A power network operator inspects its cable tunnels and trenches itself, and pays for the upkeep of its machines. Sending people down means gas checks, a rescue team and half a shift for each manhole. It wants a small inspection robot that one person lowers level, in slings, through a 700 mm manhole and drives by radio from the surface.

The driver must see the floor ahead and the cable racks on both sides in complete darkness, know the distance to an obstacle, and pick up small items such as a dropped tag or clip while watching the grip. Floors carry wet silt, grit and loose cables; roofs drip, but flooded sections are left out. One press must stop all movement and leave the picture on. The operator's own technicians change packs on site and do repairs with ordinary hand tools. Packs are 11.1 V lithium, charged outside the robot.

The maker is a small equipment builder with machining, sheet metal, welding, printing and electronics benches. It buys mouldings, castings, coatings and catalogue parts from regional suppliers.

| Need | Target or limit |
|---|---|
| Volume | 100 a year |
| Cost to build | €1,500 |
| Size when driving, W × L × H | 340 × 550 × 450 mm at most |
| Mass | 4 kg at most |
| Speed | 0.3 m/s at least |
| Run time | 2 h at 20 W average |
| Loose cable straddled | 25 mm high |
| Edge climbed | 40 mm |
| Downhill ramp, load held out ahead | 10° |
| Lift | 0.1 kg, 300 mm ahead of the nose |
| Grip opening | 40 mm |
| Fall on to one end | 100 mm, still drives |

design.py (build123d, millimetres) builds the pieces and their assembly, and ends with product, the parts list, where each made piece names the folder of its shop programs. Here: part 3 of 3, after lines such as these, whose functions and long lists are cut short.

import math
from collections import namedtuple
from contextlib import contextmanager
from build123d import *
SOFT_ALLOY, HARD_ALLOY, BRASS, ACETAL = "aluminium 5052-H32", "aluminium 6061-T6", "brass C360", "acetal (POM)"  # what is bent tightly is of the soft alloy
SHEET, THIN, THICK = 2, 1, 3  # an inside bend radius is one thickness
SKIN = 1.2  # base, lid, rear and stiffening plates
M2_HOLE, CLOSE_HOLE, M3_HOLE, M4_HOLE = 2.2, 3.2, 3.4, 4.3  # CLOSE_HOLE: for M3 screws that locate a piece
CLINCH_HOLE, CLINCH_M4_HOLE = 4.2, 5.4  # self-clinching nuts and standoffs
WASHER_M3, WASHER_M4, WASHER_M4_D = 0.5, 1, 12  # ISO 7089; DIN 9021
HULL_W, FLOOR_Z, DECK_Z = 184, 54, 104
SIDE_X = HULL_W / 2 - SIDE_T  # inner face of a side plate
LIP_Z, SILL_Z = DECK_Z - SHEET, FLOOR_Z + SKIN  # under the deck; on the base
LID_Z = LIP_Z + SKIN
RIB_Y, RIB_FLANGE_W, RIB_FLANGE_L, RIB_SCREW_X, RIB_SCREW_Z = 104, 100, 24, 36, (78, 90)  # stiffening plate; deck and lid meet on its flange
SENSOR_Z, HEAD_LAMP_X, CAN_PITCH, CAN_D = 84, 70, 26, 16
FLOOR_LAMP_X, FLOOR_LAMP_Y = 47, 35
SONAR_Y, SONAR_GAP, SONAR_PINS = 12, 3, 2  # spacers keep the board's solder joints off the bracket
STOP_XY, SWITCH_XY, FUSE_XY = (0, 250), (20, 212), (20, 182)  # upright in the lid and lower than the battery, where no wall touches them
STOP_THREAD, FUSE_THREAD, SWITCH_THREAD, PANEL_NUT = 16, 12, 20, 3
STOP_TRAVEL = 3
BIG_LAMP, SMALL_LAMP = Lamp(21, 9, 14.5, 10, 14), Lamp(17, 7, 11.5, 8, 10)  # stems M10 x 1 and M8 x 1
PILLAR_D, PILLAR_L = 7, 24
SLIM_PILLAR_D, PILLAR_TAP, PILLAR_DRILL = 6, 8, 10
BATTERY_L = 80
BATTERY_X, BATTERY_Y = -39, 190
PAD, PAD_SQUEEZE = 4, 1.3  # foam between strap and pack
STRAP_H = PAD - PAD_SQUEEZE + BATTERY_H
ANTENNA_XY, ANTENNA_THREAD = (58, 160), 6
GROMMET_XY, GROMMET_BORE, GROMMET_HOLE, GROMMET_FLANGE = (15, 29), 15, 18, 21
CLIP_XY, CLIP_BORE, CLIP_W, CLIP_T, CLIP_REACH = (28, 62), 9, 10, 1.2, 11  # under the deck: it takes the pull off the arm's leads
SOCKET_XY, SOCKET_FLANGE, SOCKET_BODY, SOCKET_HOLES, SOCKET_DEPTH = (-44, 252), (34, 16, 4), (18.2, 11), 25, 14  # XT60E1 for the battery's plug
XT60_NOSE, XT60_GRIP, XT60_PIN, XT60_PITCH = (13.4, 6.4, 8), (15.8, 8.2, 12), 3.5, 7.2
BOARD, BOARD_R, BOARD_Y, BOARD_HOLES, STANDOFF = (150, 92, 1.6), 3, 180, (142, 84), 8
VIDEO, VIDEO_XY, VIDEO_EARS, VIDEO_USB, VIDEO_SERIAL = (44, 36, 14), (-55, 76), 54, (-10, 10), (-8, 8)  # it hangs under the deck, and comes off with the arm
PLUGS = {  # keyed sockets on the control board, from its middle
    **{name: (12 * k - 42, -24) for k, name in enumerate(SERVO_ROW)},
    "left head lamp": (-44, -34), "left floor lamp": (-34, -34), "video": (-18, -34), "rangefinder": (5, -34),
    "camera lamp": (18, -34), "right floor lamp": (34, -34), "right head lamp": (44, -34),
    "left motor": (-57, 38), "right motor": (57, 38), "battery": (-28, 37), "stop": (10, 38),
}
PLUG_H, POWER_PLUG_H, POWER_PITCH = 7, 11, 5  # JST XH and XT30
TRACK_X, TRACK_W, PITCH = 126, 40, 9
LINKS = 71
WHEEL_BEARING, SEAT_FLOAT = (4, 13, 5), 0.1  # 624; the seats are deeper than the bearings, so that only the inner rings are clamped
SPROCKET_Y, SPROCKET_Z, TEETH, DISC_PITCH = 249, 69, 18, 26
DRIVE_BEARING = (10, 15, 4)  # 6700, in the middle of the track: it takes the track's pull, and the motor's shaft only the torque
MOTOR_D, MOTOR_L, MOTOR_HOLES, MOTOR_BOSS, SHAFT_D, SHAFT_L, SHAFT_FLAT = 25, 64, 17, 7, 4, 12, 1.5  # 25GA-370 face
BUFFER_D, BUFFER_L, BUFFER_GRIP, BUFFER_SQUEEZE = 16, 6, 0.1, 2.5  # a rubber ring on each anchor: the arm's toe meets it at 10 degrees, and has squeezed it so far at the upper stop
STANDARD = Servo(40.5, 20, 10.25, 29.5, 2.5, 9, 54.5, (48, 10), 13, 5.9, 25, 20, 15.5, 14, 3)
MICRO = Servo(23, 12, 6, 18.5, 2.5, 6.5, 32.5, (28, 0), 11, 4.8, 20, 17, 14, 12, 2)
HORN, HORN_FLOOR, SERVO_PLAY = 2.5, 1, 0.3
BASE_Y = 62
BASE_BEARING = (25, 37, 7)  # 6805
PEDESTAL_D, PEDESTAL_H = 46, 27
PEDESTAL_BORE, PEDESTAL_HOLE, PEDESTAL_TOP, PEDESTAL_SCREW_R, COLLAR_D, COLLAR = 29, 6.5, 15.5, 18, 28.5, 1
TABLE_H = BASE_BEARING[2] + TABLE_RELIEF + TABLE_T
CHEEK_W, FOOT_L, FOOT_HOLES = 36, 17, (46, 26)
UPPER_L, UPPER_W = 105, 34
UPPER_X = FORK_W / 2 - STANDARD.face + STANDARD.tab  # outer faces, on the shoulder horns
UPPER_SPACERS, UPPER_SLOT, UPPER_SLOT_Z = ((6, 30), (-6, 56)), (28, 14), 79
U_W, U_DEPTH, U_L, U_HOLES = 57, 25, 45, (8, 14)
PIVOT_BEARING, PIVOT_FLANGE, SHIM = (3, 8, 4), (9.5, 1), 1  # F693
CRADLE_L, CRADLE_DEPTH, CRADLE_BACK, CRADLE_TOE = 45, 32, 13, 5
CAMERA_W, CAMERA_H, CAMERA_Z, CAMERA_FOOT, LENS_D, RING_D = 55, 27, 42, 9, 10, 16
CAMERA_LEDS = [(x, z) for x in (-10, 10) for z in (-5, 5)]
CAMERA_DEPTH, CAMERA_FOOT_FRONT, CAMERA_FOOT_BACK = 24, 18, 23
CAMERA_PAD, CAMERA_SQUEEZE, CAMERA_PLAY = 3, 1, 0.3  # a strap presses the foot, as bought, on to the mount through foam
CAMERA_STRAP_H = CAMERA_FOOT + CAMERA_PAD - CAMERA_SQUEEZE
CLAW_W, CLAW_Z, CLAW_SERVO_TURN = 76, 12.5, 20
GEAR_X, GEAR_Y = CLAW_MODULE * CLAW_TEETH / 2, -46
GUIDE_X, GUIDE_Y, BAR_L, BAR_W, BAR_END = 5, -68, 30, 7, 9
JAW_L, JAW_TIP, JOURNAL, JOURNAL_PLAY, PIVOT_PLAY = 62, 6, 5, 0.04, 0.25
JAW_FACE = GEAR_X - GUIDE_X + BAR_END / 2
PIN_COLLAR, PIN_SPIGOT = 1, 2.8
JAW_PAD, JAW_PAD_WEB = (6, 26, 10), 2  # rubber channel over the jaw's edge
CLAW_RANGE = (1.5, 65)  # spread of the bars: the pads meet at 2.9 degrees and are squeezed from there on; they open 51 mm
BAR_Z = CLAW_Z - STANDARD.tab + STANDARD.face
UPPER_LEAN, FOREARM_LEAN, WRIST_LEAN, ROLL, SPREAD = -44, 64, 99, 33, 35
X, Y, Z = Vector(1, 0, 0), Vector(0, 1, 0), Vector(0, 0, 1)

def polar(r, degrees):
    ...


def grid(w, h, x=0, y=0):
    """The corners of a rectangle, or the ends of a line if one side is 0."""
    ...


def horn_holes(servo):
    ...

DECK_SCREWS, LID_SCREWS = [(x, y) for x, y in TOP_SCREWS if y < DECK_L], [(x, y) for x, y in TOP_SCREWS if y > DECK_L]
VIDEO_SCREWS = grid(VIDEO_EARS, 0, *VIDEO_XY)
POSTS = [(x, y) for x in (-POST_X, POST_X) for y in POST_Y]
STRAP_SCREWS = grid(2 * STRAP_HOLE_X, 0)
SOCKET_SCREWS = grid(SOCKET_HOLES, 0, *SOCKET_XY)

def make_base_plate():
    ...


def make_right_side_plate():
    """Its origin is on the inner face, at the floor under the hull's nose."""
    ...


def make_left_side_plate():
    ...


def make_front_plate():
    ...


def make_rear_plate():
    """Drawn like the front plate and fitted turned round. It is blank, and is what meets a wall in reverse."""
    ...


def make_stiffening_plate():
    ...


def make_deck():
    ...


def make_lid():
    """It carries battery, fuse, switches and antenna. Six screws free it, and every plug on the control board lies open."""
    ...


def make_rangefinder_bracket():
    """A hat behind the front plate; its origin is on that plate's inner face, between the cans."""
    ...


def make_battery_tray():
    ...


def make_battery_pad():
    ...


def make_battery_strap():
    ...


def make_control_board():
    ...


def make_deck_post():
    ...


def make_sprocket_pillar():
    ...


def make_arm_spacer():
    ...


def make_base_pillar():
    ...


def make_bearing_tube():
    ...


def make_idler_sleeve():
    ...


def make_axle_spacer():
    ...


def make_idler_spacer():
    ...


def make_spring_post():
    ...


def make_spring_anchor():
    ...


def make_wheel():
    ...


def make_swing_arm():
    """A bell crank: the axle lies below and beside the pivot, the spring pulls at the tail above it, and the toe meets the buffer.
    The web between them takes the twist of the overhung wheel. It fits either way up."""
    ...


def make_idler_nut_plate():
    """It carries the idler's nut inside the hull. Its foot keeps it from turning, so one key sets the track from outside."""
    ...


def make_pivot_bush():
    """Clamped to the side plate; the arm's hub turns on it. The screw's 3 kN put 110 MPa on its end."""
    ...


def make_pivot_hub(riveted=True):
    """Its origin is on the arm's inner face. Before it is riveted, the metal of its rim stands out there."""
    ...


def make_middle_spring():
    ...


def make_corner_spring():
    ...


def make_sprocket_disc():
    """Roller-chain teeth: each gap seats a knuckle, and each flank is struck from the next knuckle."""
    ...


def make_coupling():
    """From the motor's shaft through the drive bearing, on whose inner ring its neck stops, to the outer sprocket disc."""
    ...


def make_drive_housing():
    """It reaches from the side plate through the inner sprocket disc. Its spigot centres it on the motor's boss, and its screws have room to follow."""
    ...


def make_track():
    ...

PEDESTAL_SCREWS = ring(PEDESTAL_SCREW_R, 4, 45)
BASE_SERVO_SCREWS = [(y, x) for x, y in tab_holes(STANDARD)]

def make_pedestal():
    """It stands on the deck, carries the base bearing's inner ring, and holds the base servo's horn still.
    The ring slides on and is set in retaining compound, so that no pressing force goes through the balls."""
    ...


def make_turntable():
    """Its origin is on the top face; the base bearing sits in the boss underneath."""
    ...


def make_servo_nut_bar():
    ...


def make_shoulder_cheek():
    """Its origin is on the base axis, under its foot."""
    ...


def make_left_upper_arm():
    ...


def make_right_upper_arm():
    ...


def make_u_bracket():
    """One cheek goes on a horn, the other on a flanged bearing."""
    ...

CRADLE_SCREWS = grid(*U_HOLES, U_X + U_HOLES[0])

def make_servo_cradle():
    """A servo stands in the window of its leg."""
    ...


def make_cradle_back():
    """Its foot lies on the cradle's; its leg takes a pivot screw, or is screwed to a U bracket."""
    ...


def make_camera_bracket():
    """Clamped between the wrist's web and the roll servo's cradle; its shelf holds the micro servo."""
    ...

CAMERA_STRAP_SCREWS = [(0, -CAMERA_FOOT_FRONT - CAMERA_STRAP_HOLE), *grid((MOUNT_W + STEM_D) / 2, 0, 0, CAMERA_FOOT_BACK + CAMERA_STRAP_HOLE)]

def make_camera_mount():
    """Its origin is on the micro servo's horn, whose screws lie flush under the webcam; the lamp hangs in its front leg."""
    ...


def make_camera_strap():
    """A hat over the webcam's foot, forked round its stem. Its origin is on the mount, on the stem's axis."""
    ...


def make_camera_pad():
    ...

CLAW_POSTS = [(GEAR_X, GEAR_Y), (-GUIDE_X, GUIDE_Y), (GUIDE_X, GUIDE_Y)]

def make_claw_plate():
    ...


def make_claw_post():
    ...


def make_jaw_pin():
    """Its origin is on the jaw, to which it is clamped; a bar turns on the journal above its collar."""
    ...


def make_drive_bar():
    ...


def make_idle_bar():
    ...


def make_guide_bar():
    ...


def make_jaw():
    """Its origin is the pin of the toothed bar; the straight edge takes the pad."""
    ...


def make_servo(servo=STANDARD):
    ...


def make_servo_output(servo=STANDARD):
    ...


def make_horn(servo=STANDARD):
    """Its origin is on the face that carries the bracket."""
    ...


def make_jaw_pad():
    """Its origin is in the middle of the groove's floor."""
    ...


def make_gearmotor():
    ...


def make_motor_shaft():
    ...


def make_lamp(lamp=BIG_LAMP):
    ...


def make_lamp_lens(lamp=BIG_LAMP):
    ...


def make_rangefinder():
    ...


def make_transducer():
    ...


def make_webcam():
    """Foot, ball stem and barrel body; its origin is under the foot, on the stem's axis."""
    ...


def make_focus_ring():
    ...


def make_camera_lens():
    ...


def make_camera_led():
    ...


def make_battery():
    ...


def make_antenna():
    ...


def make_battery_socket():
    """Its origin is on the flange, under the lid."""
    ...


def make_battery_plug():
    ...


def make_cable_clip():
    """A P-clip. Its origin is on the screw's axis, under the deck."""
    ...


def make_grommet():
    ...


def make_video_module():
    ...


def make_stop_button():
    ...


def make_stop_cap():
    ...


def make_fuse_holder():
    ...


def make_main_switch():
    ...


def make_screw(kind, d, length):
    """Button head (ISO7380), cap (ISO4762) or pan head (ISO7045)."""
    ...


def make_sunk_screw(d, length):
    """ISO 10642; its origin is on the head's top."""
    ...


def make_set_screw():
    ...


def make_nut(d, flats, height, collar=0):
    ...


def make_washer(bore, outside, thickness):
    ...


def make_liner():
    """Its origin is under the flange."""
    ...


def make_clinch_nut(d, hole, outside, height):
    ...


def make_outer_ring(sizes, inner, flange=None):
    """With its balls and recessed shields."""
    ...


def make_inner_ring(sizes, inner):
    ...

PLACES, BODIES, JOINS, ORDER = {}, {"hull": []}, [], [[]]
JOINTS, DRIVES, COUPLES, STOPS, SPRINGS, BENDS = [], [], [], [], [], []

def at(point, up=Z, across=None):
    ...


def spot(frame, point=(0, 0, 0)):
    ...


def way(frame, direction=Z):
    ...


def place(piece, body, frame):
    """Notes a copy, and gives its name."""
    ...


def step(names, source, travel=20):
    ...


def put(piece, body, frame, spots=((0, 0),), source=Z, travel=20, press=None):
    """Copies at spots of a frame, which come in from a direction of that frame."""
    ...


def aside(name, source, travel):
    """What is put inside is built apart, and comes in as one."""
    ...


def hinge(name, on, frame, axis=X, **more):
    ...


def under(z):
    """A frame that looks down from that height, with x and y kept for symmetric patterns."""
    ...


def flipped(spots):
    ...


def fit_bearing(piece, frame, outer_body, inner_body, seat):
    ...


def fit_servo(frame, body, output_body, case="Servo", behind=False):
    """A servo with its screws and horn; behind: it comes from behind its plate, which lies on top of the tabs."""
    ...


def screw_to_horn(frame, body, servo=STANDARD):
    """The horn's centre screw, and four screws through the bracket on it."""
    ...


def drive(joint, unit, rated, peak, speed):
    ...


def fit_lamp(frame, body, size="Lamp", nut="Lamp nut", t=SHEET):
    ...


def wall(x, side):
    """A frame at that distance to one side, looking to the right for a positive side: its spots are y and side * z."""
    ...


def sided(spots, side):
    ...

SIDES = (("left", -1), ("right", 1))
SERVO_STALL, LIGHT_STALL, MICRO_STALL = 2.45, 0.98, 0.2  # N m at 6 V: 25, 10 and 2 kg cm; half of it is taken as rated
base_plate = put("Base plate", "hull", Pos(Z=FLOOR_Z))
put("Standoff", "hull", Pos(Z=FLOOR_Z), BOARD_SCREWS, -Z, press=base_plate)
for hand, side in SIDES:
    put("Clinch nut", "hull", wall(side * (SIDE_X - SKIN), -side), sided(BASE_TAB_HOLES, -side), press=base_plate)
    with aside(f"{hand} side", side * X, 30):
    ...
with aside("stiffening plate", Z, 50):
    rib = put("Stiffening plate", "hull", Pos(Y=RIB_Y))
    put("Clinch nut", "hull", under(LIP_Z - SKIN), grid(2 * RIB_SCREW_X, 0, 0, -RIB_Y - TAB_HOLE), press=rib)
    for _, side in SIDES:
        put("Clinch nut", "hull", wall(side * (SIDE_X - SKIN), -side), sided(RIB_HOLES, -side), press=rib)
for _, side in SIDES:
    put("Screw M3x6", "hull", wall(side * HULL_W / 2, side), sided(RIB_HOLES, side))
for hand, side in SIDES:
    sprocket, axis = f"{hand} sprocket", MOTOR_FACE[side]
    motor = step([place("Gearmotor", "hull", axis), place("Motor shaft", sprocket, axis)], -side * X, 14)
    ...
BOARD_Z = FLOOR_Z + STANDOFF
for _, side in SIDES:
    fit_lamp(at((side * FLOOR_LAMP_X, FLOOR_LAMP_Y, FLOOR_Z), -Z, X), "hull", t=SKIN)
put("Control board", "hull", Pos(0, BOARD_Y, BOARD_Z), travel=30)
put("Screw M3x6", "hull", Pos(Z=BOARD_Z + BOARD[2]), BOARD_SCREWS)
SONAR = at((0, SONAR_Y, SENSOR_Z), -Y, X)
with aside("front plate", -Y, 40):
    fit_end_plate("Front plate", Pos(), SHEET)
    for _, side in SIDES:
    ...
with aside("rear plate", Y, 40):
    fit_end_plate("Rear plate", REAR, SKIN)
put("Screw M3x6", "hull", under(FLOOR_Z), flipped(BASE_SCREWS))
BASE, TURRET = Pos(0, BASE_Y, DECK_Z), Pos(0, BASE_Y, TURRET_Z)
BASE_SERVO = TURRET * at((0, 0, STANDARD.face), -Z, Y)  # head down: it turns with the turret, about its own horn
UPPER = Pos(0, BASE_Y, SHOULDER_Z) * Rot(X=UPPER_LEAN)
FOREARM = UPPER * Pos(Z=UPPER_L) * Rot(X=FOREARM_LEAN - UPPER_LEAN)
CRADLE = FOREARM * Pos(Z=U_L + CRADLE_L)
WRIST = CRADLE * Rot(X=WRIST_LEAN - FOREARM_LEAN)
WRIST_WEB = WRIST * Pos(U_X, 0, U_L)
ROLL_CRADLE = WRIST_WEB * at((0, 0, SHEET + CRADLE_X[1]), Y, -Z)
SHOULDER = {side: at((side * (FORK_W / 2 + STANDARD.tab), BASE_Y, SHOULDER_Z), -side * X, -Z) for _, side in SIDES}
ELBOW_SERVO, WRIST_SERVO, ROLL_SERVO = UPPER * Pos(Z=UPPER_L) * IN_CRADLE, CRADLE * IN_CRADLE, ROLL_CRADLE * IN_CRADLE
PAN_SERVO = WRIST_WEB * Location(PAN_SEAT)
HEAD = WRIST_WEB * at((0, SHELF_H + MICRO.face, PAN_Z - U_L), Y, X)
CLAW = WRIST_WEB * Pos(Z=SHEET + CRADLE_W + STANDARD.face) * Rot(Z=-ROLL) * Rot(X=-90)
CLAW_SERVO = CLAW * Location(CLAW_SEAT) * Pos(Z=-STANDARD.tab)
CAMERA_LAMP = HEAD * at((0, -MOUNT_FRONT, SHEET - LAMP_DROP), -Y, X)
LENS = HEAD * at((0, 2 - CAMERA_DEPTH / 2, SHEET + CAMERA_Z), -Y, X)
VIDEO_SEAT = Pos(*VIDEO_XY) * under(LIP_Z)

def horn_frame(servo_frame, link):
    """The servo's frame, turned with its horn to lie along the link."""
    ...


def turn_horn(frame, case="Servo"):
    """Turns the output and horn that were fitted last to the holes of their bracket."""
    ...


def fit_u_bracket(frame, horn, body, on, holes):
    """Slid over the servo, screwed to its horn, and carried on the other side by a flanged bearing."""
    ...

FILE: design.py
# The arm is built and wired on the deck, which stands on the bench
with aside("deck", Z, 40):
    put("Deck", "hull", Pos(Z=LIP_Z))
    with aside("turret base", Z, 20):
        pedestal = put("Pedestal", "hull", BASE)
        put("Horn", "hull", BASE_SERVO * Pos(Z=STANDARD.face), source=-Z)
        put("Screw M3x18", "hull", BASE * under(PEDESTAL_H - PEDESTAL_TOP), horn_holes(STANDARD), travel=35)
        with aside("turntable", Z, 20):
            table = put("Turntable", "base", TURRET)
            base_bearing = fit_bearing("Base bearing", TURRET * under(BASE_BEARING[2] - TABLE_H), "base", "hull", table)
        JOINS.append([base_bearing[1], pedestal, "glue"])
        put("Base pillar", "base", TURRET, BASE_SERVO_SCREWS)
        base_servo = step([place("Servo", "base", BASE_SERVO), place("Servo output", "hull", BASE_SERVO)], Z)
        put("Screw M3x20", "base", TURRET * Pos(Z=STANDARD.face), BASE_SERVO_SCREWS, travel=25)
        put("Screw M3x5", "hull", BASE_SERVO * Pos(Z=STANDARD.face), travel=35)
    put("Screw M3x8", "hull", BASE * under(-SHEET), PEDESTAL_SCREWS)
    put("Deck post", "hull", Pos(Z=DECK_Z), POSTS)
    put("Screw M3x8", "hull", under(LIP_Z), flipped(POSTS))
    put("Screw M3x6", "hull", Pos(Z=DECK_Z + PILLAR_L), POSTS)

    # Shoulder
    shoulder = {}
    for hand, side in SIDES:
        with aside(f"{hand} shoulder", side * X, 40):
            put("Shoulder cheek", "base", TURRET * Rot(Z=90 - 90 * side))
            shoulder[side] = fit_servo(SHOULDER[side], "base", "shoulder", behind=True)
            horn = turn_horn(horn_frame(SHOULDER[side], UPPER))
            if side < 0:
                with aside("left upper arm", X, 20):
                    put("Left upper arm", "shoulder", UPPER)
                    elbow = fit_servo(ELBOW_SERVO, "shoulder", "elbow", behind=True)
                    elbow_horn = turn_horn(horn_frame(ELBOW_SERVO, FOREARM))
                    put("Arm spacer", "shoulder", UPPER * wall(SHEET - UPPER_X, 1), UPPER_SPACERS)
                    put("Screw M3x8", "shoulder", UPPER * wall(-UPPER_X, -1), sided(UPPER_SPACERS, -1))
            else:
                with aside("right upper arm", -X, 20):
                    right_arm = put("Right upper arm", "shoulder", UPPER)
                    put("Clinch nut", "shoulder", UPPER * wall(UPPER_X - SHEET, -1), [(0, -UPPER_L)], press=right_arm)
            screw_to_horn(horn, "shoulder")
        put("Screw M3x6", "base", TURRET * Pos(Z=SHEET), grid(0, FOOT_HOLES[1], side * FOOT_HOLES[0] / 2), travel=8)
    put("Screw M3x8", "shoulder", UPPER * wall(UPPER_X, 1), UPPER_SPACERS)

    # Forearm and wrist
    fit_u_bracket(FOREARM, elbow_horn, "elbow", "shoulder", grid(*U_HOLES, U_HOLES[0]))
    put("Servo cradle", "elbow", CRADLE)
    with aside("wrist cradle's back", way(CRADLE), 20):
        cradle = put("Cradle back", "elbow", CRADLE)
        put("Clinch nut", "elbow", CRADLE * wall(UPPER_X - SHEET, -1), press=cradle)
    put("Screw M3x8", "elbow", CRADLE * Pos(Z=2 * SHEET - CRADLE_L), CRADLE_SCREWS)
    wrist = fit_servo(WRIST_SERVO, "elbow", "wrist")
    fit_u_bracket(WRIST, turn_horn(horn_frame(WRIST_SERVO, WRIST)), "wrist", "elbow", grid(*U_HOLES))
    with aside("camera bracket", way(WRIST), 50):
        put("Camera bracket", "wrist", WRIST_WEB)
        pan = fit_servo(PAN_SERVO, "wrist", "camera", "Micro servo")
    with aside("roll cradle", way(ROLL_CRADLE, -X), 20):
        put("Servo cradle", "wrist", ROLL_CRADLE)
        put("Cradle back", "wrist", ROLL_CRADLE)
        put("Screw M3x10", "wrist", ROLL_CRADLE * under(-CRADLE_L), CRADLE_SCREWS)
        put("Lock nut M3", "wrist", ROLL_CRADLE * Pos(Z=2 * SHEET - CRADLE_L), CRADLE_SCREWS)
    put("Screw M3x8", "wrist", WRIST_WEB * Pos(Z=2 * SHEET), grid(*U_HOLES), travel=10)
    roll = fit_servo(ROLL_SERVO, "wrist", "claw roll", "Light servo")

    # Claw
    roll_horn = turn_horn(horn_frame(ROLL_SERVO, CLAW), "Light servo")
    put("Claw plate", "claw roll", CLAW, source=-Y)
    screw_to_horn(roll_horn, "claw roll")
    claw = fit_servo(CLAW_SERVO, "claw roll", "claw", "Light servo", behind=True)
    put("Claw post", "claw roll", CLAW * Pos(Z=CLAW_Z + SHEET), CLAW_POSTS)
    put("Screw M3x6", "claw roll", CLAW * under(CLAW_Z), flipped(CLAW_POSTS))
    BARS = {}
    for name, piece, side, (x, y) in (("claw", "Drive bar", -1, (GEAR_X, GEAR_Y)), ("idle bar", "Idle bar", 1, (GEAR_X, GEAR_Y)),
                                      ("left guide bar", "Guide bar", -1, (GUIDE_X, GUIDE_Y)), ("right guide bar", "Guide bar", 1, (GUIDE_X, GUIDE_Y))):
        frame = CLAW * Pos(side * x, y, BAR_Z) * Rot(Z=side * SPREAD - 90)
        BARS[name] = (put(piece, name, frame), frame * Pos(X=BAR_L))
        if name == "claw":
            screw_to_horn(turn_horn(frame * Pos(Z=-STANDARD.face), "Light servo"), "claw")
        else:
            put("Washer M3", "claw roll", frame * Pos(Z=SHEET + PIVOT_PLAY))
            put("Screw M3x6", "claw roll", frame * Pos(Z=SHEET + PIVOT_PLAY + WASHER_M3))
            hinge(name, "claw roll", frame, Z)
    LOOPS = []
    for (hand, side), bar in zip(SIDES, ("claw", "idle bar")):
        jaw, pins = f"{hand} jaw", [BARS[bar][1], BARS[f"{hand} guide bar"][1]]
        middle = at(spot(pins[0], (0, 0, -PIN_COLLAR - THICK / 2)), way(CLAW, -side * Z), way(CLAW, -side * X))
        with aside(jaw, way(CLAW, -Z), 8):
            finger = put("Jaw", jaw, middle * Pos(Z=-THICK / 2))
            JOINS.append([put("Jaw pad", jaw, middle * Pos(JAW_FACE, JAW_PAD[1] / 2 - JAW_L), source=X), finger, "glue"])
            for pin in pins:
                put("Jaw pin", jaw, pin * Pos(Z=-PIN_COLLAR))
        for pin in pins:
            put("Washer M3", jaw, pin * Pos(Z=SHEET + PIVOT_PLAY))
            put("Screw M3x12", jaw, pin * Pos(Z=SHEET + PIVOT_PLAY + WASHER_M3))
            put("Lock nut M3", jaw, pin * under(-PIN_COLLAR - THICK), travel=5)
        hinge(jaw, bar, pins[0], Z)
        LOOPS.append({"between": [jaw, f"{hand} guide bar"], "at": spot(pins[1]), "axis": way(CLAW)})
    COUPLES.append({"follows": "idle bar", "drive": "claw", "ratio": 1, "between": [BARS["idle bar"][0], BARS["claw"][0]]})

    # Camera head
    with aside("camera mount", way(HEAD), 40):
        mount = put("Camera mount", "camera", HEAD)
        put("Clinch nut", "camera", HEAD * under(0), flipped(CAMERA_STRAP_SCREWS), press=mount)
        fit_lamp(CAMERA_LAMP, "camera", "Camera lamp", "Nut M8")
    screw_to_horn(PAN_SERVO, "camera", MICRO)
    leds = [place("Camera LED", "camera", LENS * Pos(*xy)) for xy in CAMERA_LEDS]
    step([place("Webcam", "camera", HEAD * Pos(Z=SHEET)), place("Focus ring", "camera", LENS), place("Camera lens", "camera", LENS), *leds], way(HEAD))
    with aside("camera strap", way(HEAD), CAMERA_FOOT + 1):
        strap = put("Camera strap", "camera", HEAD * Pos(Z=SHEET))
        JOINS.append([strap, put("Camera pad", "camera", HEAD * Pos(Z=SHEET + CAMERA_STRAP_H - CAMERA_PAD), source=-Z), "glue"])
    ORDER[-1][-1] = {"put": ["@camera strap"], "path": [[length * v for v in way(HEAD, axis)] for axis, length in ((Z, CAMERA_FOOT + 1), (-Y, 60))]}  # from the front, over the foot, and down
    put("Screw M3x5", "camera", HEAD * Pos(Z=SHEET + THIN), CAMERA_STRAP_SCREWS)

    # The arm's plugs go through the deck's hole one by one. The split grommet and the clip then close round their leads, and the webcam is plugged in
    put("Video module", "hull", VIDEO_SEAT)
    put("Screw M3x8", "hull", Pos(Z=DECK_Z), VIDEO_SCREWS)
    put("Lock nut M3", "hull", under(LIP_Z - SHEET), flipped(VIDEO_SCREWS))
    put("Grommet", "hull", Pos(*GROMMET_XY, LIP_Z), source=-Z)
    put("Cable clip", "hull", Pos(*CLIP_XY, LIP_Z), source=-Z)
    put("Screw M3x10", "hull", Pos(*CLIP_XY, DECK_Z))
    put("Lock nut M3", "hull", Pos(*CLIP_XY) * under(LIP_Z - 2 * CLIP_T))
put("Screw M3x6", "hull", Pos(Z=DECK_Z), DECK_SCREWS)

# The leads come through the stiffening plate's windows, and are plugged in from above. The lid goes on last; its own three leads have slack to tip it open
TRAY = Pos(BATTERY_X, BATTERY_Y, LID_Z)
PANEL = {"Stop button": Pos(*STOP_XY, LID_Z), "Main switch": Pos(*SWITCH_XY, LID_Z), "Fuse holder": Pos(*FUSE_XY, LID_Z)}
with aside("lid", Z, 40):
    lid = put("Lid", "hull", Pos(Z=LIP_Z))
    put("Clinch nut", "hull", TRAY * under(-SKIN), STRAP_SCREWS, press=lid)
    put("Antenna", "hull", Pos(*ANTENNA_XY, LID_Z))
    put("Nut M6", "hull", under(LIP_Z), flipped([ANTENNA_XY]))
    stop_unit = step([place("Stop button", "hull", PANEL["Stop button"]), place("Stop cap", "stop", PANEL["Stop button"])], Z, 35)
    put("Main switch", "hull", PANEL["Main switch"], travel=25)
    put("Fuse holder", "hull", PANEL["Fuse holder"], travel=30)
    for piece, nut in (("Stop button", "Stop nut"), ("Main switch", "Switch nut"), ("Fuse holder", "Fuse nut")):
        put(nut, "hull", PANEL[piece] * under(-SKIN), travel=32)
    battery_socket = put("Battery socket", "hull", Pos(*SOCKET_XY, LIP_Z), source=-Z)
    put("Screw M3x5", "hull", Pos(Z=LID_Z), SOCKET_SCREWS)
put("Screw M3x6", "hull", Pos(Z=LID_Z), LID_SCREWS)
JOINTS.append({"name": "stop", "type": "slide", "on": "hull", "moves": "stop", "at": spot(PANEL["Stop button"]), "axis": [0, 0, -1], "range": [0, STOP_TRAVEL], "holds_by": stop_unit})
put("Battery tray", "hull", TRAY)
put("Battery", "hull", TRAY * Pos(Z=THIN))
with aside("battery strap", Z, 35):
    JOINS.append([put("Battery strap", "hull", TRAY * Pos(Z=THIN)), put("Battery pad", "hull", TRAY * Pos(Z=THIN + STRAP_H - PAD), source=-Z, travel=35), "glue"])
put("Screw M3x6", "hull", TRAY * Pos(Z=2 * THIN), STRAP_SCREWS)
put("Battery plug", "hull", Pos(*SOCKET_XY, DECK_Z), press=battery_socket)  # its sprung contacts hold it, and a hand pulls it out

ELBOW_FLEX, WRIST_FLEX = FOREARM_LEAN - UPPER_LEAN, WRIST_LEAN - FOREARM_LEAN
for name, on, frame, axis, (low, high), now, unit, stall, speed in (
    ("base", "hull", TURRET, Z, (-90, 90), 0, base_servo, SERVO_STALL, 60),
    ("shoulder", "base", UPPER, X, (-60, 70), UPPER_LEAN, shoulder[-1], 2 * SERVO_STALL, 45),  # two servos pull together, and only the left one is named
    ("elbow", "shoulder", FOREARM, X, (0, 130), ELBOW_FLEX, elbow, SERVO_STALL, 60),
    ("wrist", "elbow", WRIST, X, (-60, 120), WRIST_FLEX, wrist, SERVO_STALL, 90),
    ("camera", "wrist", HEAD, Z, (-90, 90), 0, pan, MICRO_STALL, 90),
    ("claw roll", "wrist", CLAW, Y, (-90, 90), ROLL, roll, LIGHT_STALL, 90),
    ("claw", "claw roll", CLAW * Pos(-GEAR_X, GEAR_Y, BAR_Z), -Z, CLAW_RANGE, SPREAD, claw, LIGHT_STALL, 90),  # 16 N on each jaw at stall
):
    hinge(name, on, frame, axis, range=[low - now, high - now])
    drive(name, unit, stall / 2, stall, speed)
for joint in JOINTS:
    if joint["name"] in ("shoulder", "wrist"):  # they fold right down only when the elbow is open
        joint["after"] = {"elbow": -90}

# ---- Wiring
# Battery rail, 11.1 V, 2 A on average, 6 A under full load, 15 A with every drive stalled: pack > XT60 plug > slow 10 A fuse in a 16 A holder > 20 A main switch > control board, in 1.5 mm2 wire.
# The pack is unplugged to be charged, by its own charger.
# Auxiliary rail, 11.1 V, 1.1 A: battery rail > 2.5 A fuse on the board > logic rail and lamps.
# Drive rail, 11.1 V: battery rail > 50 A transistor > two DRV8871 bridges (3.5 A each) and four XL4015 converters. The transistor conducts only while the stop button's contact is shut, and brings the rail up over 4 ms.
# Servo rails, 4 x 6 V, 5 A each, for two servos of 2.4 A at most: left shoulder and base, wrist and claw roll, claw and camera, elbow and right shoulder. Pulses from a PCA9685.
# Logic rail, 5 V, 2 A, from the auxiliary rail: controller, pulse chip, both encoders, rangefinder, video module and, over USB, the webcam.
# Lamps, 11.1 V, 0.6 A in all: five two-core leads behind a 1.1 A resettable fuse, on one low-side switch.
# Each gearmotor has one six-core lead for motor and encoder. There are no brakes: without power the arm sinks against its gears, so it is lowered before it is switched off.
CABLES = []
SERVO_LEAD, LAMP_LEAD, SIGNAL_LEAD, POWER_WIRE, THIN_WIRE, USB_LEAD, COAX, WRAP, TRUNK_WRAP = 2, 2, 3, 2.6, 1.5, 3, 1.2, 5, 9
WRAP_FINISH = "#e6dfe2 plastic"


def via(point, direction, body="hull", frame=Pos()):
    return [body, spot(frame, point), way(frame, direction)]


def cable(d, finish, *through):
    CABLES.append({"d": d, "finish": finish, "through": list(through)})


def plug(name, height=PLUG_H, pin=0):
    x, y = PLUGS[name]
    return via((x + pin * POWER_PITCH / 2, BOARD_Y + y, BOARD_Z + BOARD[2] + height), Z)


def backward(stop):
    return [stop[0], stop[1], [-v for v in stop[2]]]


def forward_from(name, x, z):
    """From a socket, over the board's front edge and through a window of the stiffening plate."""
    return [plug(name), via(((PLUGS[name][0] * 3 + x) / 4, BOARD_Y + PLUGS[name][1] - 13, 85), ((x - PLUGS[name][0]) / 40, -1, 0)), via((x, RIB_Y, z), -Y)]


def through_deck(k):
    """Through the clip, and up through the k-th of ten places in the grommet."""
    x, y = polar(4.6, 36 * k)
    clip = (CLIP_XY[0] - CLIP_REACH, CLIP_XY[1], LIP_Z - CLIP_T - CLIP_BORE / 2)
    return [via(clip, -Y), via((GROMMET_XY[0] + x, GROMMET_XY[1] + y + 11, 88), -Y), via((GROMMET_XY[0] + x, GROMMET_XY[1] + y, DECK_Z - 1), Z)]


def to_deck(name, k):
    return [*forward_from(name, PLUGS[name][0] / 3, 80), *through_deck(k)]


def into_servo(frame, body, servo=STANDARD):
    """A lead enters at the output's end of the case, near the bottom."""
    return via((-servo.nose, 0, 2.5 - servo.depth), X, body, frame)


# The wrapped runs: up the front of the turret, with a belly for its swing, through the upper arm, over the elbow and along the forearm
RISER = [via((18, 24, 117), (0.3, -0.9, 1)), via((22, -4, 150), Z, "base"), via((12, 23, 191), (-0.5, 0.7, 0.7), "base")]
UPPER_RUN = [via((9, -15, 22), (0.1, 0.55, 1), "shoulder", UPPER), via((8, 1, 43), (0, 0.8, 1), "shoulder", UPPER), via((6, 20, 72), (0, 0.4, 1), "shoulder", UPPER)]
ELBOW_RUN = [via((5, 31, UPPER_L + 8), Z, "shoulder", UPPER), via((5, 33, 8), Z, "elbow", FOREARM), via((8, 23, 58), Z, "elbow", FOREARM)]
TRUNK = RISER + UPPER_RUN + ELBOW_RUN
LEFT_ARCH = [RISER[-1], via((-12, 46, 214), (-1, 0.6, 0.6), "shoulder"), via((-45, BASE_Y, 223), -X, "base"), via((-69, BASE_Y, 207), -Z, "base"), via((-63, BASE_Y, 193), (0.6, 0, -1), "base")]
SECOND_RISER = [via((12, 23, 117), (-0.3, -0.9, 1)), via((2, 0, 147), (-0.45, 0, 1), "base"), via((-9, 20, 180), (0, 0.6, 1), "base")]
RIGHT_ARCH = [via((8, 36, 203), (1, 0.5, 0.7), "shoulder"), via((50, BASE_Y, 217), (1, 0.2, 0), "base"), via((70, BASE_Y, 205), -Z, "base"), via((63, BASE_Y, 193), (-0.8, 0, -1), "base")]
CLAW_LOOP = [ELBOW_RUN[-1], via((33, 8, 4), (0.3, -0.6, 1), "wrist", WRIST), via((36, -12, 55), (0.2, -0.1, 1), "wrist", WRIST), via((54, 6, 92), (-0.2, 1, 0.6), "wrist", WRIST),
             via((24, 36, 104), (-1, 0.45, 0.1), "wrist", WRIST), via((-12, -11, 27), (-1, 0, -0.45), "claw roll", CLAW)]
WRIST_LOOP = via((10, 50, -4), Z, "elbow", CRADLE)  # slack for the wrist's bend
for d, run in ((TRUNK_WRAP, TRUNK), (WRAP, LEFT_ARCH), (WRAP, SECOND_RISER + RIGHT_ARCH), (WRAP, CLAW_LOOP)):
    cable(d, WRAP_FINISH, *run)

SERVO_FINISH = "#c8641e plastic"
cable(SERVO_LEAD, SERVO_FINISH, *to_deck("left shoulder", 0), *RISER[:-1], *LEFT_ARCH, into_servo(SHOULDER[-1], "base"))
cable(SERVO_LEAD, SERVO_FINISH, *to_deck("right shoulder", 5), *SECOND_RISER, *RIGHT_ARCH, into_servo(SHOULDER[1], "base"))
cable(SERVO_LEAD, SERVO_FINISH, *to_deck("base", 6), *SECOND_RISER[:2], into_servo(BASE_SERVO, "base"))
cable(SERVO_LEAD, SERVO_FINISH, *to_deck("elbow", 1), *RISER, *UPPER_RUN, via((9, 22, UPPER_L + 14), (0, -0.3, 1), "shoulder", UPPER), via((11.5, 9, UPPER_L + 25), -Y, "shoulder", UPPER), into_servo(ELBOW_SERVO, "shoulder"))
cable(SERVO_LEAD, SERVO_FINISH, *to_deck("wrist", 2), *TRUNK, via((11, 20, 12), (0, -0.3, 1), "elbow", CRADLE), via((11.5, 8, 24), -Y, "elbow", CRADLE), into_servo(WRIST_SERVO, "elbow"))
cable(SERVO_LEAD, SERVO_FINISH, *to_deck("claw roll", 3), *TRUNK, WRIST_LOOP, via((14, 27, 20), (0, -0.3, 1), "wrist", WRIST), via((12, 26, 50), (-0.5, 0, 1), "wrist", WRIST), into_servo(ROLL_SERVO, "wrist"))
cable(SERVO_LEAD, SERVO_FINISH, *to_deck("claw", 4), *TRUNK, *CLAW_LOOP[1:], via((-31, 0, 12), -Z, "claw roll", CLAW), via((-30, -4, -9), (0.2, -0.5, -1), "claw roll", CLAW),
      via((STANDARD.length - STANDARD.nose, 0, 2.5 - STANDARD.depth), -X, "claw roll", CLAW_SERVO))  # it enters at the far end of the case
cable(SERVO_LEAD, SERVO_FINISH, *to_deck("camera", 7), *TRUNK, WRIST_LOOP, via((MICRO.length - MICRO.nose, 0, 3 - MICRO.depth), -X, "wrist", PAN_SERVO))  # so does this one
cable(LAMP_LEAD, "black plastic", *to_deck("camera lamp", 8), *TRUNK, WRIST_LOOP, via((16, 32, 20), Z, "wrist", WRIST),
      via((24, -10, -12), (0.2, -1, 0), "camera", HEAD), via((9, -17, -12), -X, "camera", HEAD), via((0, 0, -SMALL_LAMP.length), Z, "camera", CAMERA_LAMP))
cable(USB_LEAD, "black plastic", via((VIDEO[0] / 2 - 8, *VIDEO_USB), X, frame=VIDEO_SEAT), via((-2, 88, 92), X), *through_deck(9), *TRUNK,
      via((0, 60, -44), (-0.2, 1, -0.2), "elbow", CRADLE), via((-8, 72, 32), (0, -0.2, 1), "camera", HEAD), via((-8, CAMERA_DEPTH / 2, SHEET + CAMERA_Z), -Y, "camera", HEAD))

# In the hull
cable(SIGNAL_LEAD, "grey plastic", *forward_from("rangefinder", 4, 72), via((0, -6.5, -7), Z, frame=SONAR))
cable(SIGNAL_LEAD, "grey plastic", *forward_from("video", -54, 74), via((-58, 58, 72), -Y), via((-63, 45, 83), Z), via((VIDEO_SERIAL[0], VIDEO[1] / 2 - 4, VIDEO_SERIAL[1]), -Y, frame=VIDEO_SEAT))
cable(COAX, "black plastic", via((12, 0, VIDEO[2]), Z, frame=VIDEO_SEAT), via((0, 84, 78), X), via((54, RIB_Y, 84), Y), via((44, 150, 88), Y), via((58, 196, 88), X), via((68, 172, 86), -Y),
      via((*ANTENNA_XY, LID_Z - 9), Z))
for hand, side in SIDES:
    cable(LAMP_LEAD, "black plastic", *forward_from(f"{hand} head lamp", side * 66, 84), via((side * HEAD_LAMP_X, BIG_LAMP.length, SENSOR_Z), -Y))
    cable(LAMP_LEAD, "black plastic", *forward_from(f"{hand} floor lamp", side * 42, 84), via((side * FLOOR_LAMP_X, 50, 84), -Y), via((side * FLOOR_LAMP_X, FLOOR_LAMP_Y, FLOOR_Z + BIG_LAMP.length), -Z))
    cable(SIGNAL_LEAD, "grey plastic", plug(f"{hand} motor"), via((side * 38, 220, 88), (-side, 0.2, 0)), via((side * 14, 237, 76), (0, 1, -0.6)), via((side * (SIDE_X - MOTOR_L + 4), SPROCKET_Y, SPROCKET_Z), side * X))


def terminal(piece, x, depth, direction):
    """A lug under the lid; its wire is soldered on from the side."""
    return via((x, 0, -depth), direction, frame=PANEL[piece])


def pole(pin, z, direction):
    """On the battery's plug and socket; pin 1 is minus."""
    return via((SOCKET_XY[0] + pin * XT60_PITCH / 2, SOCKET_XY[1], z), direction)


for pin, colour in ((-1, "red"), (1, "black")):
    x = SOCKET_XY[0] + pin * XT60_PITCH / 2
    cable(POWER_WIRE, f"{colour} plastic", via((x, BATTERY_Y + BATTERY_L / 2, 125), Y), via((x, SOCKET_XY[1] - 10, 127), Y), pole(pin, DECK_Z + XT60_GRIP[2], -Z))
PLUS, MINUS = (pole(pin, LIP_Z - SOCKET_DEPTH + 1, -Y) for pin in (-1, 1))
cable(POWER_WIRE, "red plastic", PLUS, via((-38, 222, 96), (1, -1, 0)), via((-8, 190, 82), (1, -0.8, -0.3)), terminal("Fuse holder", -2.5, 24.5, X))
cable(POWER_WIRE, "red plastic", terminal("Fuse holder", 2.5, 24.5, X), via((40, 197, 82), Y), terminal("Main switch", 3.5, 17.5, -X))
cable(POWER_WIRE, "red plastic", terminal("Main switch", -3.5, 17.5, -X), via((-8, 176, 93), -Y), via((-24, 158, 93), -X), via((-34, 186, 88), Y), backward(plug("battery", POWER_PLUG_H, 1)))
cable(POWER_WIRE, "black plastic", MINUS, via((-58, 212, 92), -Y), via((-60, 176, 90), -Y), via((-50, 165, 89), X), via((-40, 186, 87), Y), backward(plug("battery", POWER_PLUG_H, -1)))
for pin in (-1, 1):
    cable(THIN_WIRE, "grey plastic", plug("stop", pin=pin / 2), via((2 + pin, 200, 79), -Y), via((-8, 186 - pin, 79), -X), via((-16 - pin, 206, 80), Y), via((-8 + 3 * pin, 232, 77), (0.4, 1, 0)),
          terminal("Stop button", 4 * pin, 29, Y))

if __name__ == "__main__":

    def copies(piece, shape):
        return [frame * shape for frame in PLACES[piece]]

    assembly = Compound(children=[
        *copies("Base plate", make_base_plate()),  # Base plate
        *copies("Left side plate", make_left_side_plate()),  # Left side plate
        *copies("Right side plate", make_right_side_plate()),  # Right side plate
        *copies("Stiffening plate", make_stiffening_plate()),  # Stiffening plate
        *copies("Front plate", make_front_plate()),  # Front plate
        *copies("Rear plate", make_rear_plate()),  # Rear plate
        *copies("Deck", make_deck()),  # Deck
        *copies("Lid", make_lid()),  # Lid
        *copies("Rangefinder bracket", make_rangefinder_bracket()),  # Rangefinder bracket
        *copies("Battery tray", make_battery_tray()),  # Battery tray
        *copies("Battery pad", make_battery_pad()),  # Battery pad
        *copies("Battery strap", make_battery_strap()),  # Battery strap
        *copies("Control board", make_control_board()),  # Control board
        *copies("Deck post", make_deck_post()),  # Deck post
        *copies("Sprocket pillar", make_sprocket_pillar()),  # Sprocket pillar
        *copies("Coupling", make_coupling()),  # Coupling
        *copies("Drive housing", make_drive_housing()),  # Drive housing
        *copies("Sprocket disc", make_sprocket_disc()),  # Sprocket disc
        *copies("Pivot bush", make_pivot_bush()),  # Pivot bush
        *copies("Pivot hub", make_pivot_hub()),  # Pivot hub
        *copies("Swing arm", make_swing_arm()),  # Swing arm
        *copies("Spring post", make_spring_post()),  # Spring post
        *copies("Spring anchor", make_spring_anchor()),  # Spring anchor
        *copies("Middle spring", make_middle_spring()),  # Middle spring
        *copies("Corner spring", make_corner_spring()),  # Corner spring
        *copies("Axle spacer", make_axle_spacer()),  # Axle spacer
        *copies("Idler spacer", make_idler_spacer()),  # Idler spacer
        *copies("Idler nut plate", make_idler_nut_plate()),  # Idler nut plate
        *copies("Idler sleeve", make_idler_sleeve()),  # Idler sleeve
        *copies("Wheel", make_wheel()),  # Wheel
        *copies("Bearing tube", make_bearing_tube()),  # Bearing tube
        *copies("Track", make_track()),  # Track
        *copies("Base pillar", make_base_pillar()),  # Base pillar
        *copies("Pedestal", make_pedestal()),  # Pedestal
        *copies("Turntable", make_turntable()),  # Turntable
        *copies("Servo nut bar", make_servo_nut_bar()),  # Servo nut bar
        *copies("Shoulder cheek", make_shoulder_cheek()),  # Shoulder cheek
        *copies("Left upper arm", make_left_upper_arm()),  # Left upper arm
        *copies("Right upper arm", make_right_upper_arm()),  # Right upper arm
        *copies("Arm spacer", make_arm_spacer()),  # Arm spacer
        *copies("U bracket", make_u_bracket()),  # U bracket
        *copies("Servo cradle", make_servo_cradle()),  # Servo cradle
        *copies("Cradle back", make_cradle_back()),  # Cradle back
        *copies("Camera bracket", make_camera_bracket()),  # Camera bracket
        *copies("Camera mount", make_camera_mount()),  # Camera mount
        *copies("Camera strap", make_camera_strap()),  # Camera strap
        *copies("Camera pad", make_camera_pad()),  # Camera pad
        *copies("Claw plate", make_claw_plate()),  # Claw plate
        *copies("Claw post", make_claw_post()),  # Claw post
        *copies("Jaw pin", make_jaw_pin()),  # Jaw pin
        *copies("Drive bar", make_drive_bar()),  # Drive bar
        *copies("Idle bar", make_idle_bar()),  # Idle bar
        *copies("Guide bar", make_guide_bar()),  # Guide bar
        *copies("Jaw", make_jaw()),  # Jaw
        *copies("Jaw pad", make_jaw_pad()),  # Jaw pad
        *copies("Servo", make_servo()),  # Servo
        *copies("Servo output", make_servo_output()),  # Servo output
        *copies("Light servo", make_servo()),  # Light servo
        *copies("Light servo output", make_servo_output()),  # Light servo output
        *copies("Horn", make_horn()),  # Horn
        *copies("Gearmotor", make_gearmotor()),  # Gearmotor
        *copies("Motor shaft", make_motor_shaft()),  # Motor shaft
        *copies("Lamp", make_lamp()),  # Lamp
        *copies("Lamp lens", make_lamp_lens()),  # Lamp lens
        *copies("Rangefinder", make_rangefinder()),  # Rangefinder
        *copies("Transducer", make_transducer()),  # Transducer
        *copies("Webcam", make_webcam()),  # Webcam
        *copies("Focus ring", make_focus_ring()),  # Focus ring
        *copies("Camera lens", make_camera_lens()),  # Camera lens
        *copies("Camera LED", make_camera_led()),  # Camera LED
        *copies("Battery", make_battery()),  # Battery
        *copies("Antenna", make_antenna()),  # Antenna
        *copies("Video module", make_video_module()),  # Video module
        *copies("Stop button", make_stop_button()),  # Stop button
        *copies("Stop cap", make_stop_cap()),  # Stop cap
        *copies("Fuse holder", make_fuse_holder()),  # Fuse holder
        *copies("Micro servo", make_servo(MICRO)),  # Micro servo
        *copies("Micro servo output", make_servo_output(MICRO)),  # Micro servo output
        *copies("Micro horn", make_horn(MICRO)),  # Micro horn
        *copies("Camera lamp", make_lamp(SMALL_LAMP)),  # Camera lamp
        *copies("Camera lamp lens", make_lamp_lens(SMALL_LAMP)),  # Camera lamp lens
        *copies("Grommet", make_grommet()),  # Grommet
        *copies("Cable clip", make_cable_clip()),  # Cable clip
        *copies("Battery socket", make_battery_socket()),  # Battery socket
        *copies("Battery plug", make_battery_plug()),  # Battery plug
        *copies("Pivot bearing outer ring", make_outer_ring(PIVOT_BEARING, 4.6, PIVOT_FLANGE)),  # Pivot bearing outer ring
        *copies("Pivot bearing inner ring", make_inner_ring(PIVOT_BEARING, 4.6)),  # Pivot bearing inner ring
        *copies("Shim", make_washer(3, 6, SHIM)),  # Shim
        *copies("Pivot liner", make_liner()),  # Pivot liner
        *copies("Buffer", make_washer(SLIM_PILLAR_D - BUFFER_GRIP, BUFFER_D, BUFFER_L)),  # Buffer
        *copies("Board spacer", make_washer(M2_HOLE, 4, SONAR_GAP)),  # Board spacer
        *copies("Main switch", make_main_switch()),  # Main switch
        *copies("Wheel bearing outer ring", make_outer_ring(WHEEL_BEARING, 6.9)),  # Wheel bearing outer ring
        *copies("Wheel bearing inner ring", make_inner_ring(WHEEL_BEARING, 6.9)),  # Wheel bearing inner ring
        *copies("Base bearing outer ring", make_outer_ring(BASE_BEARING, 28.8)),  # Base bearing outer ring
        *copies("Base bearing inner ring", make_inner_ring(BASE_BEARING, 28.8)),  # Base bearing inner ring
        *copies("Drive bearing outer ring", make_outer_ring(DRIVE_BEARING, 11.4)),  # Drive bearing outer ring
        *copies("Drive bearing inner ring", make_inner_ring(DRIVE_BEARING, 11.4)),  # Drive bearing inner ring
        *copies("Screw M3x5", make_screw("ISO7380", 3, 5)),  # Screw M3x5
        *copies("Screw M3x6", make_screw("ISO7380", 3, 6)),  # Screw M3x6
        *copies("Screw M3x8", make_screw("ISO7380", 3, 8)),  # Screw M3x8
        *copies("Screw M3x10", make_screw("ISO7380", 3, 10)),  # Screw M3x10
        *copies("Screw M3x12", make_screw("ISO7380", 3, 12)),  # Screw M3x12
        *copies("Screw M3x18", make_screw("ISO7380", 3, 18)),  # Screw M3x18
        *copies("Screw M3x20", make_screw("ISO7380", 3, 20)),  # Screw M3x20
        *copies("Screw M2x5", make_screw("ISO7045", 2, 5)),  # Screw M2x5
        *copies("Screw M2x8", make_screw("ISO7045", 2, 8)),  # Screw M2x8
        *copies("Sunk screw M2x5", make_sunk_screw(2, 5)),  # Sunk screw M2x5
        *copies("Sunk screw M3x8", make_sunk_screw(3, 8)),  # Sunk screw M3x8
        *copies("Cap screw M3x8", make_screw("ISO4762", 3, 8)),  # Cap screw M3x8
        *copies("Cap screw M3x10", make_screw("ISO4762", 3, 10)),  # Cap screw M3x10
        *copies("Screw M4x35", make_screw("ISO7380", 4, 35)),  # Screw M4x35
        *copies("Axle screw", make_screw("ISO4762", 4, 50)),  # Axle screw
        *copies("Idler screw", make_screw("ISO4762", 4, 65)),  # Idler screw
        *copies("Set screw", make_set_screw()),  # Set screw
        *copies("Lock nut M3", make_nut(3, 5.5, 2.4, 4)),  # Lock nut M3
        *copies("Lock nut M4", make_nut(4, 7, 3.2, 5)),  # Lock nut M4
        *copies("Nut M6", make_nut(6, 10, 3.2)),  # Nut M6
        *copies("Nut M8", make_nut(8, 13, 4)),  # Nut M8
        *copies("Lamp nut", make_nut(BIG_LAMP.stem, 14, PANEL_NUT)),  # Lamp nut
        *copies("Fuse nut", make_nut(FUSE_THREAD, 15, PANEL_NUT)),  # Fuse nut
        *copies("Stop nut", make_nut(STOP_THREAD, 19, PANEL_NUT)),  # Stop nut
        *copies("Switch nut", make_nut(SWITCH_THREAD, 24, PANEL_NUT)),  # Switch nut
        *copies("Washer M3", make_washer(3.2, 7, WASHER_M3)),  # Washer M3
        *copies("Washer M4", make_washer(M4_HOLE, WASHER_M4_D, WASHER_M4)),  # Washer M4
        *copies("Clinch nut", make_clinch_nut(3, CLINCH_HOLE, 6.3, 1.5)),  # Clinch nut
        *copies("Clinch nut M4", make_clinch_nut(4, CLINCH_M4_HOLE, 7.9, 2)),  # Clinch nut M4
        *copies("Standoff", make_washer(3, CLINCH_HOLE, STANDOFF)),  # Standoff
    ])

    def made(material, finish, *pieces):
        return {piece: {"folder": piece.lower().replace(" ", "_"), "material": material, "finish": finish} for piece in pieces}

    def tapped(d, pitch, spots, top, bottom, male=False):
        return [{"male": male, "d": d, "pitch": pitch, "from": [*xy, top], "to": [*xy, bottom]} for xy in spots]

    def unit(name, **parts):
        return {piece.replace("_", " "): {"bought": name, "finish": finish, "grams": grams, **(more[0] if more else {})} for piece, (finish, grams, *more) in parts.items()}

    def stem(d, length):
        return {"threads": tapped(d, 1, [(0, 0)], 0, -length, True)}

    def servo_parts(name, servo, pitch, case, horn, grams):
        return {
            case: {"bought": name, "finish": "black plastic", "grams": grams},
            f"{case} output": {"bought": name, "finish": "brass", "grams": 1, "threads": tapped(servo.screw, pitch, [(0, 0)], servo.face - HORN_FLOOR, servo.face - HORN_FLOOR - 6)},
            horn: {"bought": f"disc horn {servo.teeth}T, {servo.horn} mm", "material": "aluminium 6061-T6", "finish": "aluminium", "threads": tapped(servo.screw, pitch, horn_holes(servo), 0, -HORN)},
        }

    product = {
        "name": "Tracked cable tunnel inspection robot",
        "yearly": 100,
        "pieces": {
            **made(SOFT_ALLOY, "aluminium", "Base plate", "Front plate", "Rear plate", "Stiffening plate", "Deck", "Lid", "Rangefinder bracket",
                   "Battery tray", "Battery strap", "Shoulder cheek", "Left upper arm", "Right upper arm", "U bracket", "Servo cradle", "Cradle back", "Claw plate"),
            **made(HARD_ALLOY, "aluminium", "Left side plate", "Right side plate", "Swing arm", "Idler nut plate", "Sprocket disc", "Servo nut bar", "Drive bar", "Idle bar", "Guide bar", "Jaw"),
            **made(SOFT_ALLOY, "black paint", "Camera bracket", "Camera mount", "Camera strap"),
            **made(HARD_ALLOY, "aluminium", "Deck post", "Spring post", "Spring anchor", "Coupling", "Axle spacer", "Idler spacer", "Idler sleeve", "Bearing tube", "Base pillar", "Arm spacer", "Turntable",
                   "Drive housing", "Sprocket pillar", "Pivot bush"),
            "Pivot hub": {"folder": "pivot_hub", "material": HARD_ALLOY, "finish": "aluminium", "set": True},
            **made(HARD_ALLOY, "dark grey paint", "Pedestal"),
            **made(BRASS, "brass", "Claw post", "Jaw pin"),
            **made(ACETAL, "black plastic", "Wheel"),
            **made("stainless steel 304", "stainless steel", "Middle spring", "Corner spring"),
            **made("foam", "black foam", "Battery pad", "Camera pad"),
            **made("FR4", "green plastic", "Control board"),
            "Track": {"bought": f"link track chain, {LINKS} moulded links of {PITCH} x {TRACK_W} on steel pins", "material": "acetal (POM)", "finish": "black plastic", "grams": 148},
            **servo_parts("standard servo 25 kg cm, 6 V 2.4 A, metal gears 275:1, 180 degrees", STANDARD, 0.5, "Servo", "Horn", 59),
            **servo_parts("standard servo 10 kg cm, 6 V 1.4 A, metal gears, 180 degrees", STANDARD, 0.5, "Light servo", "Horn", 54),
            **servo_parts("micro servo 2 kg cm, 6 V 0.7 A, metal gears, 180 degrees", MICRO, 0.4, "Micro servo", "Micro horn", 12),
            **unit("DC gear motor 25GA-370, 12 V 2.5 A, 45:1, 150 rpm, with Hall encoder",
                   Gearmotor=("zinc steel", 98, {"threads": tapped(3, 0.5, grid(MOTOR_HOLES, 0), 0, -6)}), Motor_shaft=("steel", 2)),
            **unit("LED lamp 21 mm, 12 V 1.5 W", Lamp=("black paint", 8, stem(BIG_LAMP.stem, BIG_LAMP.length)), Lamp_lens=("#f2f4d8 plastic", 1)),
            **unit("LED lamp 17 mm, 12 V 1 W", Camera_lamp=("black paint", 5, stem(SMALL_LAMP.stem, SMALL_LAMP.length)), Camera_lamp_lens=("#f2f4d8 plastic", 0.5)),
            **unit("ultrasonic rangefinder HC-SR04, 5 V 15 mA", Rangefinder=("blue plastic", 5), Transducer=("aluminium", 2, {"inside": "dark grey paint"})),
            # The jaws lie 21 to 28 degrees below the lens's axis, and its field reaches 32 down
            **unit("USB webcam 720p on a clip foot, wide-angle lens of 120 x 64 degrees, 5 V 0.3 A", Webcam=("black plastic", 52), Focus_ring=("chrome", 2), Camera_lens=("black plastic", 1), Camera_LED=("white plastic", 0.1)),
            **unit("lithium battery pack 3S 11.1 V 4 Ah 15 A, with protection board and thermistor", Battery=("#2a2f9e plastic", 250)),
            **unit("whip antenna 2.4 GHz on an M6 stud", Antenna=("black plastic", 10, stem(ANTENNA_THREAD, 9))),
            **unit("Wi-Fi video module 2.4 GHz, USB host and serial line, 5 V 0.4 A", Video_module=("dark grey plastic", 22)),
            **unit("latching emergency stop switch 16 mm, IP65, one break contact, 24 V 3 A", Stop_button=("black plastic", 14, stem(STOP_THREAD, 14)), Stop_cap=("red plastic", 4)),
            **unit("round rocker switch 20 mm, IP65, 14 V DC 20 A", Main_switch=("black plastic", 7, stem(SWITCH_THREAD, 8))),
            **{piece: {"bought": f"nylon panel nut M{d} x 1", "material": "PA6", "finish": "black plastic", "threads": tapped(d, 1, [(0, 0)], PANEL_NUT, 0)}
               for piece, d in (("Stop nut", STOP_THREAD), ("Switch nut", SWITCH_THREAD), ("Fuse nut", FUSE_THREAD))},
            "Lamp nut": {"bought": f"aluminium panel nut M{BIG_LAMP.stem} x 1", "material": HARD_ALLOY, "finish": "aluminium", "threads": tapped(BIG_LAMP.stem, 1, [(0, 0)], PANEL_NUT, 0)},
            **unit("panel fuse holder 5 x 20, IP67, 16 A, with slow 10 A fuse", Fuse_holder=("black plastic", 6, stem(FUSE_THREAD, 10))),
            **unit("panel socket XT60E1-M, 30 A", Battery_socket=("yellow plastic", 7, {"threads": tapped(3, 0.5, grid(SOCKET_HOLES, 0), 0, -SOCKET_FLANGE[2])})),
            **unit("plug XT60-F, 30 A, on the pack's lead", Battery_plug=("yellow plastic", 4)),
            "Grommet": {"bought": "split grommet 15 x 18 x 2", "material": "rubber", "finish": "black rubber"},
            "Cable clip": {"bought": "nylon P-clip 9 mm", "material": "PA6", "finish": "white plastic"},
            **unit("flanged ball bearing F693ZZ 3 x 8 x 4", Pivot_bearing_outer_ring=("steel", 0.7), Pivot_bearing_inner_ring=("steel", 0.2)),
            **unit("ball bearing 6700-2RS 10 x 15 x 4", Drive_bearing_outer_ring=("steel", 1.3), Drive_bearing_inner_ring=("steel", 0.6)),
            "Pivot liner": {"bought": "self-lubricating polymer flanged bush 8 x 9 x 5.5", "material": ACETAL, "finish": "dark grey plastic"},
            "Buffer": {"bought": "rubber buffer ring 6 x 16 x 6, 70 Shore A", "material": "rubber NR", "finish": "black rubber"},
            "Washer M4": {"bought": "large washer DIN 9021 4.3 x 12 x 1", "material": "mild steel S235", "finish": "zinc steel"},
            "Board spacer": {"bought": "nylon spacer 2.2 x 4 x 3", "material": "PA6", "finish": "white plastic"},
            "Jaw pad": {"bought": "rubber edge channel 6 x 10 for 3 mm sheet, 26 long", "material": "rubber EPDM", "finish": "black rubber"},
            "Shim": {"bought": "shim ring DIN 988 3 x 6 x 1", "material": "stainless steel 304", "finish": "stainless steel"},
            **{piece: {"bought": name, **({"finish": "zinc steel"} if name.startswith(("ISO7380", "ISO4762", "ISO10642")) else {})} for piece, name in {
                "Wheel bearing outer ring": "BEARING 624", "Wheel bearing inner ring": "BEARING 624",
                "Base bearing outer ring": "BEARING 6805", "Base bearing inner ring": "BEARING 6805", "Screw M3x5": "ISO7380 M3x5", "Screw M3x6": "ISO7380 M3x6",
                "Screw M3x8": "ISO7380 M3x8", "Screw M3x10": "ISO7380 M3x10", "Screw M3x12": "ISO7380 M3x12", "Screw M3x18": "ISO7380 M3x18", "Screw M3x20": "ISO7380 M3x20", "Screw M2x5": "ISO7045 M2x5",
                "Cap screw M3x8": "ISO4762 M3x8", "Cap screw M3x10": "ISO4762 M3x10", "Screw M4x35": "ISO7380 M4x35", "Screw M2x8": "ISO7045 M2x8",
                "Axle screw": "ISO4762 M4x50", "Idler screw": "ISO4762 M4x65", "Set screw": "ISO4026 M3x4", "Sunk screw M2x5": "ISO10642 M2x5", "Sunk screw M3x8": "ISO10642 M3x8",
                "Lock nut M3": "ISO10511 M3", "Lock nut M4": "ISO10511 M4", "Nut M6": "ISO4035 M6",
                "Nut M8": "ISO4035 M8x1",
                "Washer M3": "ISO7089 M3", "Clinch nut": "CLINCH M3",
                "Clinch nut M4": "CLINCH M4", "Standoff": "STANDOFF M3x8",
            }.items()},
        },
        "bodies": BODIES,
        "joins": JOINS,
        "joints": JOINTS,
        "stops": STOPS,
        "loops": LOOPS,
        "couples": COUPLES,
        "springs": SPRINGS,
        "bends": BENDS,
        "drives": DRIVES,
        # The sprockets are raised: they drive the tracks, and it is the tracks that run on the floor
        "rolls": {"along": [0, -1, 0], "wheels": [["left sprocket", "Sprocket disc-1"], ["right sprocket", "Sprocket disc-3"]]},
        "tools": [{"on": "Claw plate-1", "at": spot(CLAW, (0, GEAR_Y - BAR_L - JAW_L + 12, BAR_Z - PIN_COLLAR - THICK / 2)), "payload_kg": 0.1}],
        "cables": CABLES,
        "order": ORDER[0],
        "show": [
            {"light": True, "seconds": 0.3},
            {"move": {"roll": 240}, "seconds": 1.2},
            {"move": {"base": 60, "shoulder": 30, "elbow": -60, "wrist": 20, "camera": 30}, "seconds": 1.3},
            {"move": {"base": -60, "camera": -60, "claw roll": -70}, "seconds": 1.6},
            {"move": {"base": 0, "shoulder": 85, "elbow": -45, "wrist": -25, "camera": 0, "claw roll": -33, "claw": 27}, "seconds": 1.4},
            {"move": {"claw": -32}, "seconds": 0.5},
            {"move": {"shoulder": 0, "elbow": 0, "wrist": 0, "claw roll": 0, "claw": 0}, "seconds": 1.2},
        ],
        "spec": {"grams": 3000, "size": [302, 461, 403], "volts": 11.1, "watts": 20, "run_hours": 2},
    }
